**Liquid cold plate for one server processor**

**Who needs it**
- Operators of liquid-cooled racks, whose processors now outrun air cooling.
- Technicians swap plates with the server drawn out. Nothing may come loose and fall in.

**Cooling**
- 400 W; contact face at most 20 K above the coolant inlet.
- Water with 25% propylene glycol, 1 l/min, inlet up to 45 °C.
- Pressure drop up to 10 kPa; mean speed up to 1.5 m/s at any section.
- 3.5 bar working; no leak or yielding at 10.5 bar.
- The loop already holds copper, stainless steel and EPDM.

**Fit (LGA4189; provisional until the server drawing is issued)**
- Socket outline 78 × 113 mm. Nothing may pass the long sides; small parts may pass each short end by 3 mm.
- 40 mm of room above the processor lid.
- Lid contact 70 × 48 mm, flat within 0.05 mm, Ra 0.8.
- Four M5 studs on 56 × 96 mm, tips 11.5 mm above the lid when tight. T30 driver, 0.9 N m.
- Four fixed catches, 3 mm wide, 21.6 mm from the long centreline and 55.6 mm from the short one, undersides 5 mm below the lid.
- A 1/4 inch hose at each short end.

**Handling**
- With one fastener tight, the plate tips no more than 1°; a catch then pulls up to 32 N.
- Anything worked by finger: 15 N at most.
- Each hose port takes 30 N up or down at its end.
- Mass up to 600 g.
- Shipping at -40 to 70 °C, in damp air.

**Business**
- 10,000 a year; factory cost aim 70 USD.
- Maker: a precision machining and moulding shop. The narrowest slot it can cut is 0.4 mm.

**Design reasoning**

**What the brief turns into**

Four load cases shape the plate:
- 400 W through the lid
- 10.5 bar inside
- 30 N on a hose port
- 32 N on a catch while only one fastener is tight

Heights below are measured from the contact face.

**Getting 400 W into 1 l/min**

1. **Copper body.** Aluminium would save about 350 g, but it would corrode in a loop that holds copper. Copper then has to be used thinly. A base 2.5 mm thicker would add about 190 g and break the 600 g limit.

2. **Straight channels at the shop's limit.** Narrow channels give the most wall area, so they are 0.4 mm wide, with 0.4 mm fins. There are 54 of them, 2.95 mm high and 54 mm long. Their walls and floors add up to 184 cm². At about 3,800 W/m²K, the wall stands roughly 6 K above the coolant. The coolant itself warms by 6 K and the 2 mm floor adds about 1 K, so the outlet end runs about 13 K above the inlet.

3. **One pass, all channels in parallel.** Their area is 54 × 0.4 × 2.95 = 64 mm², so the coolant moves at 0.26 m/s and loses about 1.3 kPa. Three banks in series would triple both speed and length. That is nine times the loss, over 11 kPa in the channels alone, against a limit of 10.

4. **A chamber at each end.** Each is 50 × 9.5 mm, a little wider than the 46.8 mm fin field, and feeds or gathers all the channels. It also gives the saw room to run out. The plate works in either flow direction.

**Holding 10.5 bar in soft copper**

5. **A brazed cover.** The rim beside the chambers is 3 mm wide. An M2 screw head alone is 3.8 mm, before any seal groove, so a gasketed cover would take room from the fins. Brazing also leaves no seal to age.

6. **Two ribs tie floor to cover.** Brazing leaves copper soft, with a yield near 40 MPa. Across the whole 46.8 mm field, the floor would see 1.05 × 46.8² / (2 × 2²) = 287 MPa. Two 2.4 mm ribs cut the span to 14 mm and the stress to 26 MPa.

7. **Rim, ribs and fin tips in one plane.** Foil 0.05 mm thick lies on rim and ribs only. The cover rests on the foil, not on the fins, and settles as it melts. The base's thickness follows: 2 floor + 2.95 fins + 0.05 foil + 0.5 seat = 5.5 mm.

**Turning the hoses flat**

8. **Elbow blocks, not upright barbs.** The cover's top is at 9 mm. An upright 19 mm barb would end at 28 mm and leave 12 mm for the hose to turn. A block with two crossing bores turns the flow inside a height of 24 mm, and the barb lies over the base, all but its last 0.25 mm.

9. **Stainless barbs.** 30 N at the tip puts 30 × 19 / 18.3 = 31 MPa in the barb's root. That is too near the yield of soft copper, but low for 304. Stainless and copper also expand nearly alike in the furnace.

**Four fasteners that cannot fall out**

10. **Captive moulded nuts.** The nut's 10.4 mm flange is trapped under a 9.3 mm lip. It floats 6 mm. The stud holds 4 mm of thread, five turns, so the nut comes free with 2 mm to spare. Turned nuts with a cut T30 recess would need several operations on 40,000 pieces a year. Moulding forms flange and recess in one shot, which serves the cost aim. At 0.9 N m the pull is about 0.9 / (0.2 × 0.005) = 900 N, or 900 / (π × 4.5 × 4) = 16 MPa of shear in the PPSU thread.

**Keeping the plate level**

11. **A swinging wire at each corner.** Fixed hooks would have to slide sideways under the catches, but M5 studs in 6 mm holes allow only 0.5 mm. So a wire turns 30° about an axle on the base. Its foot swings under the catch, and its upper end is a finger loop.

12. **1.5 mm spring wire.** At the open stop, 15 N on the loop bends the long leg with 15 × 18.6 / 0.331 = 840 MPa, before some twist. Wire of 1.2 mm would see about 1,640 MPa, too much for stainless spring wire.

13. **The loop is its own detent spring.** It pinches a tower on the retainer, and its long leg must ride over a 0.5 mm hump between the two positions. No separate spring is needed.

14. **One retainer holds nut and wire.** It snaps onto the base with two legs. Each leg is 1.2 mm thick, bends 0.75 mm on the way in and is free over 10.65 mm, which strains it by 1.5 × 1.2 × 0.75 / 10.65² = 1.2%. Rooted at the 3 mm foot instead, it would strain by 3.6% and crack. Glass-filled PBT keeps its size in damp air.

**Making**

- **Base:** milled from copper plate, channels sawn; the contact face is skimmed after brazing, which could warp it.
- **Cover:** milled from copper plate, braze face first.
- **Elbow blocks:** milled from copper bar, cross-drilled, tumbled.
- **Barbs:** turned, drilled and parted in one chucking, then nickel plated so that the braze wets them.
- **Retainers:** moulded in tools with a side slide, two of each hand per plate.
- **Nuts:** moulded in PPSU through a gate in the bore, which the tap drill removes.
- **Wires:** bent from stainless spring wire, tumbled and passivated, two of each hand.
- **Bought:** silver-copper braze as one foil frame, two foil strips and four wire rings.

**Assembly**

1. Lay frame and strips in the base's seat, then the cover.
2. Put a filler ring at each port in the cover.
3. Fit a ring and a barb to each block. The barb's end is a light press fit, which holds it square.
4. Set the blocks in the cover. The upright bore is 0.8 mm off centre, so a block fits only one way round.
5. Braze all joints in one vacuum run, which serves the cost aim.
6. Skim the contact face, plate the body with 5 µm of nickel, flush and leak test.
7. Spring each wire into its retainer and put the nut in from below.
8. Snap the four sets on, with the nuts held up.

**Check against the brief**

| Target | Verdict |
|---|---|
| Contact face ≤ 20 K over inlet | To be tested; about 13 K at the outlet end with evenly spread heat |
| Drop ≤ 10 kPa | To be tested; about 4 kPa with the turns |
| Speed ≤ 1.5 m/s | Met: a mean of about 1.2 m/s, where the barb's end covers part of the upright bore |
| 10.5 bar | To be tested; 26 MPa between ribs, but the chamber corners are less simply supported, and their stress must be worked out first |
| Loop of copper, stainless steel and EPDM | Not shown for the silver braze and nickel, which are new to it; to be cleared with the operator |
| Outline | Missed at the long sides: 78 mm wide leaves nothing for the base's ±0.15 mm tolerance or its 0.5 mm play on the studs, so it must be narrowed to 76.8 mm or less. Met at the short ends: the wires' feet pass each by 1.9 mm of the 3 allowed |
| Height ≤ 40 mm | Met: 31 mm latched, 34.7 mm with loops open |
| Contact face flat within 0.05 mm, Ra 0.8 | To be inspected after the skim |
| Studs, T30, 0.9 N m | To be tested on the real studs |
| Nothing comes loose | To be tested; the nut's flange laps its lip by about 0.5 mm a side |
| 1/4 inch hose | To be tested; 7.8 mm ridges in a 6.35 mm bore, with a clamp |
| Tip ≤ 1° | To be tested; 0.35 mm gap over 50 mm is 0.4°, before the wire flexes |
| Catch pull 32 N | To be tested; about 370 MPa in the wire's foot |
| Finger force ≤ 15 N | To be tested; estimate 4 to 10 N |
| Port load 30 N | To be tested; 31 MPa in the barb and 15 MPa of direct pull in the block's spigot, but bending adds to that in the spigot and in the cover round the port. Work out both before release; whichever comes near 40 MPa needs a thicker wall |
| Mass ≤ 600 g | Met: about 530 g |
| -40 to 70 °C, damp | To be tested on snaps and nuts |
| 70 USD | Not costed; served by one furnace run and moulded corner pieces |

**Weak spots**

- Fins of 0.4 mm are coarse; finer ones would cool better, but this shop cannot cut them.
- A 100 N pull on a barb would put at least 50 MPa in the block's soft copper spigot. That is past its yield and stays open: the spigot must grow thicker, unless the buyer can rule out such pulls. The plate must be lifted by its blocks.
- The plastic thread may creep under its steady 16 MPa, or wear over repeated swaps. This is unsolved: calculate the clamping force left after creep, and fit a metal thread insert if it is too low.
- Stud and catch positions need checking against the final server drawing.

design.py (build123d, millimetres) builds the pieces and their assembly, and ends with product, the parts list, where each made piece names the folder of its shop programs.

FILE: design.py
"""Liquid cold plate for a server processor, with captive nuts and anti-tilt wires."""
from math import cos, radians, sin, tan

from build123d import *


# Base: it seats on an LGA4189 processor; studs and wire catches are to be checked against that socket's bolster plate
BASE_W, BASE_L, BASE_T = 78, 113, 5.5
STUD_X, STUD_Y = 28, 48
STUD_HOLE_D = 6
NOTCH_X, NOTCH_W, NOTCH_DEPTH = 17.5, 5.7, 4.5
SHOULDER_X, SHOULDER_DEPTH = 29.7, 1
INSIDE_R = 1.6  # the cutter's corner
CORNER_CUT = 5  # on two opposite corners
STEP_X, STEP_Y, STEP_DEPTH, STEP_R = 32.5, 50.5, 3.5, 2.5
LEGS = [(1, -1.7, 2.6), (-1, -0.2, 3.4)]  # each snap leg's side of the stud, inboard edge and width
SLOT_Y, SLOT_W = 5.6, 2.6  # their slots, from the stud, with room for the bent leg
PEGS, PEG_HOLE_D = [(-8.6, -0.9), (7.5, -0.9)], 2.3  # from the stud
RELIEF_Y, RELIEF_W, RELIEF_RUN, RELIEF_DEPTH = 5.8, 4, 3.8, 2.5  # room for the snap barbs

# Braze: BAg-8 (72 silver, 28 copper) in vacuum at 820 C, without flux or zinc. The cover rests on the foil, which lies
# only on rim and ribs, and settles as it melts; the seat's play, narrower than a channel, draws off the surplus
SEAT_DEPTH, SEAT_PLAY, FOIL_T = 0.5, 0.15, 0.05
SOCKET_D, BRAZE_GAP, SPIGOT_L = 6.5, 0.025, 2.5
FILLER_D, GROOVE_D, GROOVE_DEPTH = 0.5, 7.6, 0.6  # a ring of filler wire at each socket's mouth
SPIGOT_D = SOCKET_D - 2 * BRAZE_GAP
SEAT_Z = BASE_T - SEAT_DEPTH

# Coolant passage: 1 l/min runs at 0.3 m/s in the channels and loses about 4 kPa; 400 W lift the base about 10 K
FLOOR_T, FIN_L, BANKS, CHANNELS = 2, 54, 3, 18  # channels in each bank
CHANNEL_W, FIN_T = 0.4, 0.4
RIB_W = 2.4  # ribs between the banks tie floor to cover: 26 MPa in the floor at the proof of 10.5 bar
CHAMBER_L, CHAMBER_W, CHAMBER_R = 9.5, 50, 2.2
BORE_D = 4.8
FIN_PITCH = CHANNEL_W + FIN_T
BANK_W = CHANNELS * FIN_PITCH - FIN_T
BANK_PITCH = BANK_W + RIB_W
RIBS_X = [(k - BANKS / 2) * BANK_PITCH for k in range(1, BANKS)]
CHAMBER_Y = (FIN_L + CHAMBER_L) / 2

# Cover and elbow blocks; each block is keyed by a seat in the cover
COVER_W, COVER_L, COVER_T, COVER_R = 56, 79, 4, 4
POCKET_DEPTH = COVER_T - SEAT_DEPTH - SPIGOT_L
BLOCK_Y, BLOCK_W, BLOCK_L, BLOCK_H, BLOCK_R = 33, 14.5, 9.5, 15.5, 1
BARB_Z = 7.5
PORT_OFFSET = 0.8  # the upright bore stands back from the barb, so a block fits only one way round
SOCKET_DEPTH, CROSS_D, CROSS_DEPTH = 5.5, 6.3, 8  # the barb's reamed socket and the bore behind it
EDGE = 0.4  # a chamfer for a round too small for the cutters
PORT_Y = BLOCK_Y - PORT_OFFSET

# Barb for 1/4 inch hose; stainless, since 100 N on its tip make 100 MPa and brazing leaves copper soft; nickel plated first
BARB_L, NECK_D, RIDGE_D, ROOT_R = 19, 6.4, 7.8, 1.6
RIDGES, FIRST_RIDGE, RIDGE_PITCH, RIDGE_L, RIDGE_LAND = 3, 5.8, 4.5, 2.8, 0.3
COLLAR_D, COLLAR_T, LEAD_IN = NECK_D + 2 * ROOT_R, 0.3, 0.2
SHANK_L, PRESS_D, PRESS_L = 4.5, 6.54, 1  # the shank's end is pressed in, and holds the barb square in the furnace

# Captive nut: five turns on the stud and 2.5 turns of spare float, so it runs off before it meets the retainer's lip;
# 0.9 N m against the stud's shoulder give 900 N, and shear the thread with 16 MPa of the 60 that it bears
NUT_D, WAIST_D, NUT_H, NUT_EDGE, BLEND_R = 8.4, 8.7, 20.5, 0.3, 10
FLANGE_D, FLANGE_T, SKIRT_D, SKIRT_H = 10.4, 1.5, 9.1, 5
THREAD_D, PITCH, THREAD_L, CORE_L, DRILL_POINT = 5, 0.8, 10, 11.5, 118  # M5 bolster stud
TURNS, NUT_FLOAT = 5, 6
PILOT_D, PILOT_L, PILOT_LEAD = 5.2, 2, 0.5  # squares the nut on the stud, which stands 6 above the base
PIN_D = 3.8  # cored right through
DRIVE_A, DRIVE_B, DRIVE_TIP_R, DRIVE_DEPTH = 5.8, 4.2, 0.55, 7  # ISO 10664 T30, which the draft reaches at the floor
MOUTH_A, MOUTH_DEPTH = 7, 1.5

# Retainer, about its stud: x toward the plate's side, y toward its end, z from the base's top
DRAFT, FINE_DRAFT, SHUT_OFF = 1, 0.6, 3
FOOT_X0, FOOT_X1, FOOT_Y, FOOT_H, FOOT_R, FOOT_CUT = 1.2, 9, 7.3, 3, 3.5, 3
FOOT_GAP_X, FOOT_STEP_Y = 5, 5.8  # toward the plate's end the foot runs out in a stepped finger
RING_H, RING_R0, RING_R1 = 10.5, 7.2, 6.2
ROOM_R, LIP_R, CLIP_H = 5.8, 4.65, 6.5
SLIT_FROM, CLIP_FROM, CLIP_TO, GAP_TO, SILL_H = -17, 0, 42, 72, 1.2
TOWER_X, TOWER_Y, TOWER_CUT = -11.8, -8, 3.2
TOWER_EAVES, TOWER_RIDGE_X, BUTTRESS_X, BUTTRESS_RUN = 6.6, -6.2, 2.6, 3
TRACK_X, TRACK_Y = -10, 4.7
WELL_X, WELL_Y0, WELL_Y1, WELL_Z, WELL_CUT = -9.8, -3.5, -0.6, 2.8, 1.1
CORING_X, CORING_Y0, CORING_Y1, CORING_H = -8.4, 0.6, 2.8, 4.8
FRAME_X0, FRAME_X1, FRAME_Y, FRAME_H, FRAME_TOP, FRAME_TOP_Y = -4, 3, 8.7, 2, 9, 6.2
WINDOW_GAP, WINDOW_Y, WINDOW_R = 1.2, 7.8, 0.4

# Snaps: each barb laps its ledge by 0.75, or 0.4 at the worst of all bands, and strains its leg by 1.2% on the way in;
# 32 N on the wire's toe put 17 N on a barb, which would draw back 0.25 without friction
LEG_T, LEG_TIP_T, CATCH, CATCH_L, CATCH_LAND = 1.2, 0.9, 0.85, 2.2, 0.5
SIDE_PLAY, END_PLAY = 0.1, 0.15
PEG_D, PEG_TIP_D, PEG_L = 2.2, 2, 2.5
LEG_Y, CATCH_Z = SLOT_Y + SLOT_W / 2 - SIDE_PLAY, RELIEF_DEPTH - BASE_T - END_PLAY
LEG_TIP = CATCH_Z - CATCH_L
LIP_Z = FLANGE_T + NUT_FLOAT

# Anti-tilt wire, in the retainer's frame. Its loop is a spring that pinches the tower between long leg and hook
WIRE_D, BEND_R, LOOP_R, WIRE_EDGE = 1.5, 2.5, 7, 0.3
PINCH = 3.5  # both bends of the loop are closed so many degrees further than they sit: 2.3 at the hook, and 9 N
WIRE_PLAY, AXLE_PLAY = 0.3, 0.1
AXLE_X, AXLE_Z, AXLE_Y0, AXLE_Y1 = -6.4, 0.8, -6.8, 7.6
LOOP_ARM, LOOP_ANGLE, LOOP_Y = 27.6, 60, 7.6
HOOK_ARM, HOOK_ANGLE, HOOK_Y0, HOOK_Y1 = 6.8, 100, 1.2, 6.2
KNEE_Z, HEEL_Y, TOE_Y, TOE_Z = -4, 0.5, 10.4, -11.6
SWING = 30

# Detent: the long leg swings between two walls, and the pinch wedges it against either one on the flank of a hump.
# To cross, the wire slides 0.4 along its axle; that takes 4 to 10 N on the loop, and 20 N against a wall make 1100 MPa in it
HUMP_H, HUMP_FLANK, HUMP_FROM = 0.5, 30, 5.5
FAN_Y = AXLE_Y0 + WIRE_D / 2 + AXLE_PLAY

# The opened wire's lower leg lies along a ramp under the base's ear; the ramp's line meets the base's top at RAMP_X
RAMP_X = STUD_X + AXLE_X + WIRE_D / 2 / cos(radians(SWING)) + AXLE_Z * tan(radians(SWING))
RAMP_Y = BASE_L / 2 - NOTCH_DEPTH + INSIDE_R

LIFT = -TOE_Z + WIRE_D / 2 - BASE_T  # the wires' feet are the lowest points
ON_FLOOR = (Align.CENTER, Align.CENTER, Align.MIN)
CORNERS = [(1, 1), (-1, -1), (1, -1), (-1, 1)]  # in tightening order: two right-hand sets, then two left-hand


def span(x0, x1, y0, y1):
    """Corners of a rectangle between limits."""
    return [(x0, y0), (x1, y0), (x1, y1), (x0, y1)]


def from_axle(arm, angle, aside=0):
    """x and z of a point at this arm and angle about the wire's axle, and so far aside toward the open position."""
    a = radians(angle)
    return AXLE_X + arm * cos(a) - aside * sin(a), AXLE_Z + arm * sin(a) + aside * cos(a)


def base_outline():
    with BuildSketch() as outline:
        Rectangle(BASE_W, BASE_L)
        with GridLocations(2 * NOTCH_X + NOTCH_W, BASE_L, 2, 2):
            RectangleRounded(NOTCH_W, 2 * NOTCH_DEPTH, INSIDE_R, mode=Mode.SUBTRACT)
        with GridLocations(BASE_W, BASE_L + 2 * (NOTCH_DEPTH - SHOULDER_DEPTH), 2, 2):
            RectangleRounded(BASE_W - 2 * SHOULDER_X, 2 * NOTCH_DEPTH, INSIDE_R, mode=Mode.SUBTRACT)
        chamfer([v for v in outline.vertices() if abs(v.X) > BASE_W / 2 - 1 and v.X * v.Y > 0], CORNER_CUT)
    return outline.sketch


def braze_lands():
    """The rim and the ribs under the cover."""
    with BuildSketch() as lands:
        RectangleRounded(COVER_W, COVER_L, COVER_R)
        with GridLocations(0, 2 * CHAMBER_Y, 1, 2):
            RectangleRounded(CHAMBER_W, CHAMBER_L, CHAMBER_R, mode=Mode.SUBTRACT)
        with GridLocations(BANK_PITCH, 0, BANKS, 1):
            Rectangle(BANK_W, 2 * CHAMBER_Y, mode=Mode.SUBTRACT)
    return lands.sketch


def make_base():
    with BuildPart() as corner:  # what is cut from below round one stud
        with Locations((STUD_X, STUD_Y)):
            Cylinder(STUD_HOLE_D / 2, BASE_T, align=ON_FLOOR)
            with Locations(*PEGS):
                Cylinder(PEG_HOLE_D / 2, BASE_T, align=ON_FLOOR)
        for y, run, width, depth in ((SLOT_Y, 0, SLOT_W, BASE_T), (RELIEF_Y, RELIEF_RUN, RELIEF_W, RELIEF_DEPTH)):
            with BuildSketch():
                for side, leg_x, leg_w in LEGS:
                    with Locations((STUD_X + leg_x + (leg_w - run) / 2, STUD_Y + side * y)):
                        SlotCenterToCenter(leg_w + run, width)
            extrude(amount=depth)
        with BuildSketch(), Locations((STEP_X, STEP_Y)):
            RectangleRounded(BASE_W / 4, BASE_W / 4, STEP_R, align=Align.MIN)
        extrude(amount=STEP_DEPTH)
        ramp_run = BASE_T * tan(radians(SWING))
        with BuildSketch(Plane.XZ.offset(-RAMP_Y)):
            Polygon((RAMP_X - ramp_run, 0), (RAMP_X + ramp_run, 0), (RAMP_X, BASE_T), align=None)
        extrude(amount=-NOTCH_DEPTH)
        with Locations((RAMP_X, RAMP_Y)):
            Cone(ramp_run, 0, BASE_T, align=ON_FLOOR)
        mirror(about=Plane.XZ)
        mirror(about=Plane.YZ)
    with BuildPart() as base:
        extrude(base_outline(), BASE_T)
        add(corner.part, mode=Mode.SUBTRACT)
        with BuildSketch(Plane.XY.offset(SEAT_Z - FOIL_T)):  # the seat for foil and cover: rim, ribs and fin tips in one plane
            RectangleRounded(COVER_W + 2 * SEAT_PLAY, COVER_L + 2 * SEAT_PLAY, COVER_R + SEAT_PLAY)
        extrude(amount=SEAT_DEPTH + FOIL_T, mode=Mode.SUBTRACT)
        with BuildSketch(Plane.XY.offset(FLOOR_T)):  # two chambers and the channels between them
            with GridLocations(0, 2 * CHAMBER_Y, 1, 2):
                RectangleRounded(CHAMBER_W, CHAMBER_L, CHAMBER_R)
            with GridLocations(BANK_PITCH, 0, BANKS, 1), GridLocations(FIN_PITCH, 0, CHANNELS, 1):
                Rectangle(CHANNEL_W, 2 * CHAMBER_Y)
        extrude(amount=BASE_T, mode=Mode.SUBTRACT)
    return base.part


def make_cover():
    with BuildPart() as cover:
        with BuildSketch():
            RectangleRounded(COVER_W, COVER_L, COVER_R)
        extrude(amount=COVER_T)
        chamfer(cover.edges().group_by(Axis.Z)[-1], EDGE)
        with BuildSketch(), GridLocations(0, 2 * CHAMBER_Y, 1, 2):
            RectangleRounded(CHAMBER_W, CHAMBER_L, CHAMBER_R)
        extrude(amount=POCKET_DEPTH, mode=Mode.SUBTRACT)
        with BuildSketch(Plane.XY.offset(COVER_T)), GridLocations(0, 2 * BLOCK_Y, 1, 2):
            RectangleRounded(BLOCK_W + 2 * SEAT_PLAY, BLOCK_L + 2 * SEAT_PLAY, BLOCK_R + SEAT_PLAY)
        extrude(amount=-SEAT_DEPTH, mode=Mode.SUBTRACT)
        with Locations((0, 0, COVER_T - SEAT_DEPTH)), GridLocations(0, 2 * PORT_Y, 1, 2):
            CounterBoreHole(SOCKET_D / 2, GROOVE_D / 2, GROOVE_DEPTH)
    return cover.part


def make_braze_frame():
    with BuildPart() as frame:
        extrude(braze_lands().faces().sort_by(SortBy.AREA)[-1], FOIL_T)
    return frame.part


def make_braze_strip():
    with BuildPart() as strip:
        Box(RIB_W, FIN_L, FOIL_T, align=ON_FLOOR)
    return strip.part


def make_braze_ring():
    with BuildPart() as ring:
        Torus((SOCKET_D + FILLER_D) / 2, FILLER_D / 2, align=ON_FLOOR)
    return ring.part


def make_elbow_block():
    with BuildPart() as block:
        with BuildSketch():
            RectangleRounded(BLOCK_W, BLOCK_L, BLOCK_R)
        extrude(amount=BLOCK_H)
        chamfer(block.edges().group_by(Axis.Z)[-1], EDGE)
        with Locations((0, PORT_OFFSET, -SPIGOT_L)):
            Cylinder(SPIGOT_D / 2, SPIGOT_L, align=ON_FLOOR)
            chamfer(block.edges().group_by(Axis.Z)[0], LEAD_IN)
            Cylinder(BORE_D / 2, SPIGOT_L + BARB_Z, align=ON_FLOOR, mode=Mode.SUBTRACT)
        for d, depth in ((CROSS_D, CROSS_DEPTH), (SOCKET_D, SOCKET_DEPTH), (GROOVE_D, GROOVE_DEPTH)):
            with BuildSketch(Plane.XZ.offset(BLOCK_L / 2)), Locations((0, BARB_Z)):
                Circle(d / 2)
            extrude(amount=-depth, mode=Mode.SUBTRACT)
    return block.part


def make_hose_barb():
    with BuildPart() as barb:
        with BuildSketch(Plane.XZ) as half:
            Polygon(*span(BORE_D / 2, NECK_D / 2, 0, BARB_L), align=None)
            chamfer(half.vertices().group_by(Axis.Y)[-1].sort_by(Axis.X)[-1], LEAD_IN)
            Polygon(*span(BORE_D / 2, SPIGOT_D / 2, -SHANK_L, 0), align=None)
            Polygon(*span(BORE_D / 2, PRESS_D / 2, -SHANK_L, PRESS_L - SHANK_L), align=None)
            chamfer(half.vertices().group_by(Axis.Y)[0].sort_by(Axis.X)[-1], LEAD_IN)
            Polygon(*span(NECK_D / 2, COLLAR_D / 2, 0, COLLAR_T + ROOT_R), align=None)
            with Locations((COLLAR_D / 2, COLLAR_T + ROOT_R)):
                Circle(ROOT_R, mode=Mode.SUBTRACT)
            with Locations(*[(0, FIRST_RIDGE + k * RIDGE_PITCH) for k in range(RIDGES)]):
                Polygon((NECK_D / 2, 0), (RIDGE_D / 2, 0), (RIDGE_D / 2, RIDGE_LAND), (NECK_D / 2, RIDGE_L), align=None)
        revolve(axis=Axis.Z)
    return barb.part


def six_lobes(across):
    """The drive's outline, scaled to this size over its points."""
    tip = Vector(DRIVE_A / 2 - DRIVE_TIP_R, 0)
    before, point, after = (tip + Vector(DRIVE_TIP_R, 0).rotate(Axis.Z, a) for a in (-70, 0, 70))
    valley = Vector(DRIVE_B / 2, 0).rotate(Axis.Z, 30)
    with BuildSketch() as star:
        with BuildLine():
            for turn in range(0, 360, 60):
                for arc in ((before, point, after), (after, valley, before.rotate(Axis.Z, 60))):
                    ThreePointArc(*[p.rotate(Axis.Z, turn) * (across / DRIVE_A) for p in arc])
        make_face()
    return star.sketch


def make_nut():
    core_r, rim_r = (THREAD_D - PITCH) / 2, FLANGE_D / 2 - FLANGE_T * tan(radians(DRAFT))
    step_z = CORE_L + (core_r - PIN_D / 2) / tan(radians(DRILL_POINT / 2))
    with BuildPart() as nut:
        with BuildSketch(Plane.XZ) as half:
            Polygon((PILOT_D / 2 + PILOT_LEAD, 0), (FLANGE_D / 2, 0), (rim_r, FLANGE_T), (SKIRT_D / 2, FLANGE_T), (WAIST_D / 2, SKIRT_H),
                    (NUT_D / 2, NUT_H), (PIN_D / 2 + (NUT_H - step_z) * tan(radians(DRAFT)), NUT_H), (PIN_D / 2, step_z),
                    (core_r, CORE_L), (core_r, PILOT_L), (PILOT_D / 2, PILOT_L), (PILOT_D / 2, PILOT_LEAD), align=None)
            fillet(half.vertices().sort_by_distance((WAIST_D / 2, SKIRT_H))[0], BLEND_R)
        revolve(axis=Axis.Z)
        fillet(nut.edges().filter_by(GeomType.CIRCLE).group_by(Axis.Z)[-1], NUT_EDGE)
        floor_a = DRIVE_A - 2 * (DRIVE_DEPTH - MOUTH_DEPTH) * tan(radians(DRAFT))
        for depth, across in ((0, MOUTH_A), (MOUTH_DEPTH, DRIVE_A), (DRIVE_DEPTH, floor_a)):
            with BuildSketch(Plane.XY.offset(NUT_H - depth)):
                add(six_lobes(across))
        loft(ruled=True, mode=Mode.SUBTRACT)
        Cylinder(THREAD_D / 2, THREAD_L, align=ON_FLOOR, mode=Mode.SUBTRACT)
    return nut.part


def drafted(corners, z0, z1, angle=DRAFT):
    """A prism on these corners from z0 to z1 that narrows upward; with a negative angle it widens."""
    with BuildPart() as prism:
        with BuildSketch(Plane.XY.offset(z0)):
            Polygon(*corners, align=None)
        extrude(amount=z1 - z0)
        draft(prism.faces().filter_by(Plane.XY, reverse=True), Plane.XY.offset(z0), angle)
    return prism.part


def beside_leg(side, x, width, gap, near, far):
    """Corners of a rectangle that is wider than a snap leg by a gap each way."""
    return span(x - gap, x + width + gap, *sorted((side * near, side * far)))


def retainer_hollow():
    """All that is open toward the base: the nut's room, the snap legs' windows and the wire's groove."""
    lean, roof = tan(radians(SHUT_OFF)), WIRE_D + AXLE_PLAY
    half = roof / 2 + AXLE_Z * lean
    with BuildPart() as hollow:
        Cone(ROOM_R, ROOM_R - LIP_Z * lean, LIP_Z, align=ON_FLOOR)
        for leg, far in zip(LEGS, (WINDOW_Y, FRAME_Y)):
            window = drafted(beside_leg(*leg, WINDOW_GAP, 0, far), 0, LIP_Z, SHUT_OFF)
            add(window.fillet(WINDOW_R, window.edges().group_by(Axis.Z)[-1].filter_by(Axis.Y)))
        add(drafted(span(AXLE_X - half, AXLE_X + half, -FRAME_Y, AXLE_Y1), 0, roof, SHUT_OFF))  # axle
        add(drafted(span(AXLE_X, 0, -CORING_Y1, CORING_Y1), 0, roof))  # where it passes the nut
        add(drafted(span(CORING_X, 0, CORING_Y0, CORING_Y1), 0, CORING_H))  # under the hook's track
    return hollow.part


def snap_leg(side, x, width):
    """Hangs from the ring and catches under the base."""
    back, root_y = LEG_Y - LEG_T, LEG_Y - (LIP_Z - CATCH_Z) * tan(radians(FINE_DRAFT))
    profile = [(0, LEG_TIP), (back + LEG_TIP_T, LEG_TIP), (LEG_Y + CATCH, CATCH_Z - CATCH_LAND), (LEG_Y + CATCH, CATCH_Z),
               (LEG_Y, CATCH_Z), (root_y, LIP_Z), (RING_R1 + SIDE_PLAY, RING_H), (0, RING_H)]
    with BuildPart() as leg:
        with BuildSketch(Plane.XZ.rotated((0, 0, side * 90))):
            Polygon(*profile, align=None)
        extrude(amount=RING_R0, both=True)
        add(drafted(beside_leg(side, x, width, 0, back, FRAME_Y), LEG_TIP, RING_H, -FINE_DRAFT), mode=Mode.INTERSECT)
    return leg.part


def leg_fan():
    """The room in which the wire's long leg swings: its walls are the stops, and the detent's hump stands on its floor."""
    r, reach, opened, flank = WIRE_D / 2, LOOP_ARM / 2, LOOP_ANGLE + SWING, radians(HUMP_FLANK)
    foot = r * tan(flank / 2) - AXLE_PLAY / tan(flank)
    with BuildPart() as fan:
        for y, arm in ((FAN_Y, reach), (AXLE_Y0 + BEND_R + AXLE_PLAY, BEND_R)):  # the leg, and its bend
            with BuildSketch(Plane.XZ.offset(-y)):
                Polygon(from_axle(0, LOOP_ANGLE, -r), from_axle(arm, LOOP_ANGLE, -r), from_axle(arm, opened, r), from_axle(0, opened, r), align=None)
            extrude(amount=FRAME_Y)
        with BuildSketch(Plane.XZ.offset(-FAN_Y)):
            Polygon(from_axle(HUMP_FROM, LOOP_ANGLE, foot), from_axle(reach, LOOP_ANGLE, foot),
                    from_axle(reach, opened, -foot), from_axle(HUMP_FROM, opened, -foot), align=None)
        extrude(amount=HUMP_H, taper=90 - HUMP_FLANK, mode=Mode.SUBTRACT)
    return fan.part

def make_retainer(left=False):
    with BuildPart() as retainer:
        cheek_y = HOOK_Y0 + HOOK_ARM * tan(radians(DRAFT))  # the hook's tip bears on this side through the whole swing
        tower = [(TOWER_X + TOWER_CUT, TOWER_Y), (BUTTRESS_X, TOWER_Y), (BUTTRESS_X + BUTTRESS_RUN, TOWER_Y + BUTTRESS_RUN),
                 (0, cheek_y), (TOWER_X, cheek_y), (TOWER_X, 0)]
        well = [(WELL_X + WELL_CUT, WELL_Y0), (0, WELL_Y0), (0, WELL_Y1), (WELL_X, WELL_Y1)]
        add(drafted(tower, 0, RING_H))
        add(drafted(well, WELL_Z, RING_H, -DRAFT), mode=Mode.SUBTRACT)
        with BuildSketch(Plane.XZ):
            Polygon((TOWER_X, TOWER_EAVES), (TOWER_RIDGE_X, RING_H), (TOWER_X, RING_H), align=None)
        extrude(amount=FRAME_Y, both=True, mode=Mode.SUBTRACT)
        with BuildPart():  # round track under the hook
            add(drafted(span(TRACK_X, 0, 0, TRACK_Y), 0, RING_H))
            with Locations((AXLE_X, 0, AXLE_Z)):
                Cylinder(HOOK_ARM - WIRE_D / 2 - WIRE_PLAY, 2 * FRAME_Y, rotation=(90, 0, 0), mode=Mode.INTERSECT)
        with BuildSketch() as foot:
            Polygon(*span(FOOT_X0, FOOT_X1, -FOOT_Y, FOOT_Y), align=None)
            fillet(foot.vertices().group_by(Axis.X)[-1].sort_by(Axis.Y)[0], FOOT_R)
            if not left:  # follows the base's cut corner
                chamfer(foot.vertices().group_by(Axis.X)[-1].sort_by(Axis.Y)[-1], FOOT_CUT)
            Polygon(*span(0, FOOT_GAP_X, 0, FRAME_Y), align=None, mode=Mode.SUBTRACT)
        extrude(amount=FOOT_H, taper=DRAFT)
        add(drafted(span(FRAME_X1, FOOT_X1, FOOT_STEP_Y, FRAME_Y), SILL_H, RING_H, -DRAFT), mode=Mode.SUBTRACT)  # its stepped end
        Cone(RING_R0, RING_R1, RING_H, align=ON_FLOOR)  # ring round the nut
        for start, end, z in ((SLIT_FROM, CLIP_FROM, FOOT_H), (CLIP_TO, GAP_TO, SILL_H), (SLIT_FROM / 2, (CLIP_TO + GAP_TO) / 2, CLIP_H)):
            sector = [(0, 0), *[Vector(FOOT_X1, 0).rotate(Axis.Z, a) for a in (start, end)]]
            add(drafted(sector, z, RING_H, -DRAFT), mode=Mode.SUBTRACT)  # two gaps in the ring leave a low clip
        with BuildPart():  # guard round the outer snap leg
            add(drafted(span(FRAME_X0, FRAME_X1, 0, FRAME_Y), 0, FRAME_TOP))
            with BuildSketch(Plane.YZ):
                Polygon((FOOT_Y, FRAME_H), (FRAME_Y, FRAME_H), (FRAME_Y, FRAME_TOP), (FRAME_TOP_Y, FRAME_TOP), align=None)
            extrude(amount=RING_R0, both=True, mode=Mode.SUBTRACT)
        add(retainer_hollow(), mode=Mode.SUBTRACT)
        with BuildSketch(Plane.XY.offset(LIP_Z)):  # the lip's bore guides the nut
            Circle(LIP_R)
        extrude(amount=RING_H - LIP_Z, taper=-DRAFT, mode=Mode.SUBTRACT)
        for leg in LEGS:
            add(snap_leg(*leg))
        add(leg_fan(), mode=Mode.SUBTRACT)
        with Locations(*[(x, y, -PEG_L) for x, y in PEGS]):  # pegs take the wire's side load off the legs
            Cone(PEG_TIP_D / 2, PEG_D / 2, PEG_L, align=ON_FLOOR)
    return retainer.part.mirror(Plane.XZ) if left else retainer.part


def wire_corners(left=False):
    """The wire's corners from toe to hook, each with its bend radius."""
    hand = -1 if left else 1
    (loop_x, loop_z), (hook_x, hook_z) = from_axle(LOOP_ARM, LOOP_ANGLE), from_axle(HOOK_ARM, HOOK_ANGLE)
    return [(Vector(x, hand * y, z), r) for x, y, z, r in (
        (AXLE_X, TOE_Y, TOE_Z, 0),  # foot, under the bolster plate's catch
        (AXLE_X, HEEL_Y, TOE_Z, BEND_R),
        (AXLE_X, AXLE_Y1, KNEE_Z, BEND_R),
        (AXLE_X, AXLE_Y1, AXLE_Z, BEND_R),  # axle under the retainer
        (AXLE_X, AXLE_Y0, AXLE_Z, BEND_R),  # long leg
        (loop_x, AXLE_Y0, loop_z, BEND_R),  # finger loop
        (loop_x, LOOP_Y, loop_z, LOOP_R),
        (hook_x, HOOK_Y1, hook_z, BEND_R),  # hook, sprung against the cheek
        (hook_x, HOOK_Y0, hook_z, 0))]


def make_wire(left=False):
    corners = wire_corners(left)
    with BuildPart() as wire:
        with BuildLine():
            here = corners[0][0]
            for (a, _), (b, r), (c, _) in zip(corners, corners[1:], corners[2:]):
                come, go = (b - a).normalized(), (c - b).normalized()
                setback = r * tan(radians(come.get_angle(go) / 2))
                Line(here, b - come * setback)
                here = b + go * setback
                TangentArc(b - come * setback, here, tangent=come)
            Line(here, corners[-1][0])
        with BuildSketch(Plane(corners[0][0], z_dir=(0, 1, 0))):
            Circle(WIRE_D / 2)
        sweep()
        chamfer(wire.faces().filter_by(GeomType.PLANE).edges(), WIRE_EDGE)
    return wire.part


if __name__ == "__main__":
    block, barb, nut = make_elbow_block(), make_hose_barb(), make_nut()
    right_retainer, left_retainer = make_retainer(), make_retainer(left=True)
    right_wire, left_wire = make_wire(), make_wire(left=True)
    strip, ring = make_braze_strip(), make_braze_ring()
    top, foil_z, block_z = LIFT + BASE_T, LIFT + SEAT_Z - FOIL_T, LIFT + SEAT_Z + COVER_T - SEAT_DEPTH
    ports = [Rot(Z=turn) * Pos(0, -BLOCK_Y, block_z) for turn in (0, 180)]
    sockets = [port * Location((0, -BLOCK_L / 2, BARB_Z), (90, 0, 0)) for port in ports]
    studs = [Location((sx * STUD_X, sy * STUD_Y, top), 90 - 90 * sx) for sx, sy in CORNERS]
    assembly = Compound(children=[
        Location((0, 0, LIFT)) * make_base(),  # Base-1
        Location((0, 0, LIFT + SEAT_Z)) * make_cover(),  # Cover-1
        *[port * block for port in ports],  # Elbow block
        *[socket * barb for socket in sockets],  # Hose barb
        Location((0, 0, foil_z)) * make_braze_frame(),  # Braze frame-1
        *[Location((x, 0, foil_z)) * strip for x in RIBS_X],  # Braze strip
        *[port * Pos(0, PORT_OFFSET, -GROOVE_DEPTH) * ring for port in ports],  # Braze ring
        *[socket * Pos(Z=-GROOVE_DEPTH) * ring for socket in sockets],  # Braze ring
        *[stud * right_retainer for stud in studs[:2]],  # Right retainer
        *[stud * left_retainer for stud in studs[2:]],  # Left retainer
        *[stud * right_wire for stud in studs[:2]],  # Right anti-tilt wire
        *[stud * left_wire for stud in studs[2:]],  # Left anti-tilt wire
        *[stud * nut for stud in studs],  # Captive nut
    ])

    # Each corner: its number, its signs, and its retainer, wire and nut
    sets = [(n, sx, sy, f"{hand} retainer-{k}", f"{hand} anti-tilt wire-{k}", f"Captive nut-{n}")
            for n, ((sx, sy), hand, k) in enumerate(zip(CORNERS, ("Right", "Right", "Left", "Left"), (1, 2, 1, 2)), 1)]
    undone = {"slide": TURNS * PITCH, "turn": TURNS * 360}  # a nut that is run up off its stud
    mouth_y, mouth_z = BLOCK_Y + BLOCK_L / 2 + BARB_L - 1, block_z + BARB_Z
    foils = ["Braze frame-1", *[f"Braze strip-{k}" for k in range(1, BANKS)]]
    filler = {"material": "silver-copper braze BAg-8", "finish": "silver"}
    plated = {"material": "copper", "finish": "nickel"}
    moulded = {"material": "PBT-GF30 V0", "finish": "black plastic"}  # stays stiff and to size in damp air
    sprung = {"material": "stainless spring steel 301", "finish": "stainless steel", "flexible": True}
    product = {
        "name": "Server CPU liquid cold plate",
        "yearly": 10000,
        "part_of": "liquid-cooled server",
        "stands": False,
        "mounted": ["Base-1"],  # pressed on the processor by the nuts on the socket's sprung studs
        "pieces": {
            "Base": {"folder": "base", **plated},
            "Cover": {"folder": "cover", **plated},
            "Elbow block": {"folder": "elbow_block", **plated},
            "Hose barb": {"folder": "hose_barb", "material": "stainless steel 304", "finish": "nickel"},  # as 304L for the furnace
            "Braze frame": {"bought": f"BAg-8 brazing foil {FOIL_T}, die-cut frame {COVER_L} x {COVER_W}", "grams": 0.5, **filler},
            "Braze strip": {"bought": f"BAg-8 brazing ribbon {FOIL_T} x {RIB_W} x {FIN_L}", "grams": 0.06, **filler},
            "Braze ring": {"bought": f"BAg-8 brazing wire ring {SOCKET_D} x {FILLER_D}", "grams": 0.04, **filler},
            "Right retainer": {"folder": "right_retainer", **moulded},
            "Left retainer": {"folder": "left_retainer", **moulded},
            "Right anti-tilt wire": {"folder": "right_wire", **sprung},
            "Left anti-tilt wire": {"folder": "left_wire", **sprung},
            "Captive nut": {"folder": "nut", "material": "PPSU", "finish": "#c9a083 plastic"},
        },
        "bodies": {"plate": ["Base-1"],
                   **{f"wire {n}": [wire] for n, _, _, _, wire, _ in sets},
                   **{f"nut {n}": [nut] for n, *_, nut in sets}},
        "joins": [["Cover-1", "Base-1", "braze"],  # silver braze on rim and ribs; all five joints in one furnace run
                  *[[foil, "Base-1", "braze"] for foil in foils],
                  *[join for k in (1, 2) for join in (
                      [f"Elbow block-{k}", "Cover-1", "braze"], [f"Braze ring-{k}", "Cover-1", "braze"],
                      [f"Hose barb-{k}", f"Elbow block-{k}", "press"], [f"Hose barb-{k}", f"Elbow block-{k}", "braze"],
                      [f"Braze ring-{k + 2}", f"Elbow block-{k}", "braze"])],
                  *[[retainer, "Base-1", "snap"] for *_, retainer, _, _ in sets]],
        "joints": [joint for n, sx, sy, retainer, wire, _ in sets for joint in (
            {"name": f"latch {n}", "type": "hinge", "on": "plate", "moves": f"wire {n}", "range": [0, SWING],
             "at": [sx * (STUD_X + AXLE_X), sy * STUD_Y, top + AXLE_Z], "axis": [0, -sx, 0], "holds_by": [wire, retainer]},
            {"name": f"undo {n}", "type": "turn-slide", "on": "plate", "moves": f"nut {n}", "range": [0, NUT_FLOAT],
             "at": [sx * STUD_X, sy * STUD_Y, top], "axis": [0, 0, 1]})],
        "stops": [stop for n, _, _, retainer, wire, nut in sets for stop in (
            {"joint": f"latch {n}", "at": 0, "between": [wire, retainer]},
            {"joint": f"latch {n}", "at": SWING, "between": [wire, retainer]},
            {"joint": f"undo {n}.slide", "at": 0, "between": [nut, "Base-1"]},
            {"joint": f"undo {n}.slide", "at": NUT_FLOAT, "between": [nut, retainer]})],
        "bends": [[wire, retainer] for *_, retainer, wire, _ in sets],
        "order": [
            {"put": ["Base-1"]},
            {"put": foils, "from": [0, 0, 1], "travel": 10},  # tacked in place
            {"put": ["Cover-1"], "from": [0, 0, 1], "travel": 10},
            {"put": ["Braze ring-1", "Braze ring-2"], "from": [0, 0, 1], "travel": 10},
            *[step for k, way in ((1, -1), (2, 1)) for step in (
                {"group": f"elbow {k}", "steps": [
                    {"put": [f"Elbow block-{k}"]},
                    {"put": [f"Braze ring-{k + 2}"], "from": [0, way, 0], "travel": 10},
                    {"put": [f"Hose barb-{k}"], "from": [0, way, 0], "travel": 10}]},
                {"put": [f"@elbow {k}"], "from": [0, 0, 1], "travel": 10})],
            *[step for n, sx, sy, retainer, wire, nut in sets for step in (
                {"group": f"corner {n}", "steps": [
                    {"put": [retainer]},
                    {"put": [wire], "path": [[0, 0, -8], [0, -2.2 * sy, 0], [-20 * sx, 0, 0]],  # spread, and pushed up the tower
                     "turn": {"at": [sx * (STUD_X + AXLE_X), sy * STUD_Y, top + AXLE_Z], "axis": [0, -sx, 0], "angle": SWING}},
                    {"put": [nut], "from": [0, 0, -1], "travel": 35}]},
                {"put": [f"@corner {n}"], "from": [0, 0, 1], "travel": 35})]],  # with the nut held up, clear of the bending legs
        "show": [{"move": {f"undo {n}.{way}": far for n, *_ in sets for way, far in undone.items()}, "seconds": 1.5},
                 {"move": {f"latch {n}": SWING for n, *_ in sets}, "seconds": 1},
                 {"move": {f"latch {n}": 0 for n, *_ in sets}, "seconds": 1},
                 *[{"move": {f"undo {n}.{way}": 0 for n in pair for way in undone}, "seconds": 1.3} for pair in ((1, 2), (3, 4))]],
        "tolerances": {
            "Base": {"general": "ISO 2768-fH", "datums": [[0, 0, 0], [BASE_W / 2, 0, 1], [0, BASE_L / 2, 1]], "features": [
                {"at": [0, 0, 0], "place": 0.025, "ra": 0.8},  # contact face
                {"at": [STUD_X + PEGS[1][0], 0, BASE_T], "place": 0.04},  # top and ledge, which the snaps span
                {"at": [STUD_X - RELIEF_RUN, STUD_Y - SLOT_Y, RELIEF_DEPTH], "place": 0.04},
                *[{"at": [STUD_X + x + w / 2, STUD_Y + side * (SLOT_Y + SLOT_W / 2), BASE_T - 1], "place": 0.05} for side, x, w in LEGS],
                {"at": [COVER_W / 2 - 1, 0, SEAT_Z - FOIL_T], "place": 0.02},  # braze face
                {"at": [STUD_X, STUD_Y, BASE_T / 2], "d": STUD_HOLE_D, "size": "H12", "position": 0.2},
                *[{"at": [STUD_X + x, STUD_Y + y, BASE_T / 2], "d": PEG_HOLE_D, "size": "H11", "position": 0.1} for x, y in PEGS]]},
            "Cover": {"general": "ISO 2768-fH", "datums": [[0, 0, 0], [COVER_W / 2, 0, 1], [0, COVER_L / 2, 1]], "features": [
                {"at": [0, 0, 0], "place": 0.02}, {"at": [0, PORT_Y, COVER_T / 2], "d": SOCKET_D, "size": "H7"}]},
            "Elbow block": {"general": "ISO 2768-fH", "features": [
                {"at": [SPIGOT_D / 2, PORT_OFFSET, -1], "size": "h8"}, {"at": [0, 2 - BLOCK_L / 2, BARB_Z], "d": SOCKET_D, "size": "H7"}]},
            "Hose barb": {"general": "ISO 2768-fH", "features": [
                {"at": [SPIGOT_D / 2, 0, -1], "size": "h8"}, {"at": [PRESS_D / 2, 0, PRESS_L / 2 - SHANK_L], "size": "h7"}]},
            **{f"{hand} retainer": {"features": [
                {"at": [1, -way * (LEG_Y + CATCH / 2), CATCH_Z], "place": 0.07},  # the plane of both barbs, then the groove's roof
                {"at": [AXLE_X, -way, WIRE_D + AXLE_PLAY], "place": 0.07}]} for hand, way in (("Right", 1), ("Left", -1))},
            **{f"{hand} anti-tilt wire": {"features": [  # the hook's tip
                {"at": wire_corners(hand == "Left")[-1][0], "place": 0.4}]} for hand in ("Right", "Left")}},
        "spec": {
            "size": [2 * (STUD_Y + TOE_Y), BASE_W, top + from_axle(LOOP_ARM, LOOP_ANGLE)[1] + WIRE_D / 2],
            "watts": 400,  # heat carried off; the plate draws no current
            "celsius": [-40, 70],
            "mates": [["Base-1", "LGA4189 heat sink seat"], ["Captive nut-1", "M5"], ["Hose barb-1", "1/4 inch hose"]],
            "swap": {"pull": [0, 0, 1], "grip": "Elbow block-1", "release": "latch 1", "tools": True,
                     "undo": [nut for *_, nut in sets]},  # all four latches are opened
            "loop": {"of": "PG25", "lpm": 1, "bar": 3.5},
            "flows": [{"of": "PG25", "bar": 3.5, "in": [0, -mouth_y, mouth_z], "out": [0, mouth_y, mouth_z]}],
            "loads": [{"in": "Cover-1", "bar": 3.5}, {"joint": "undo 1.turn", "newton_metres": 0.9}, {"joint": "latch 1", "newtons": 15},
                      {"on": "Hose barb-1", "newtons": 30, "way": [0, 0, 1], "at": [0, -mouth_y, mouth_z]},
                      {"on": "Right anti-tilt wire-1", "newtons": 32, "way": [0, 0, -1],  # from its catch, with only the far nut tight
                       "at": [STUD_X + AXLE_X, STUD_Y + AXLE_Y1, top + TOE_Z]}],
        },
    }
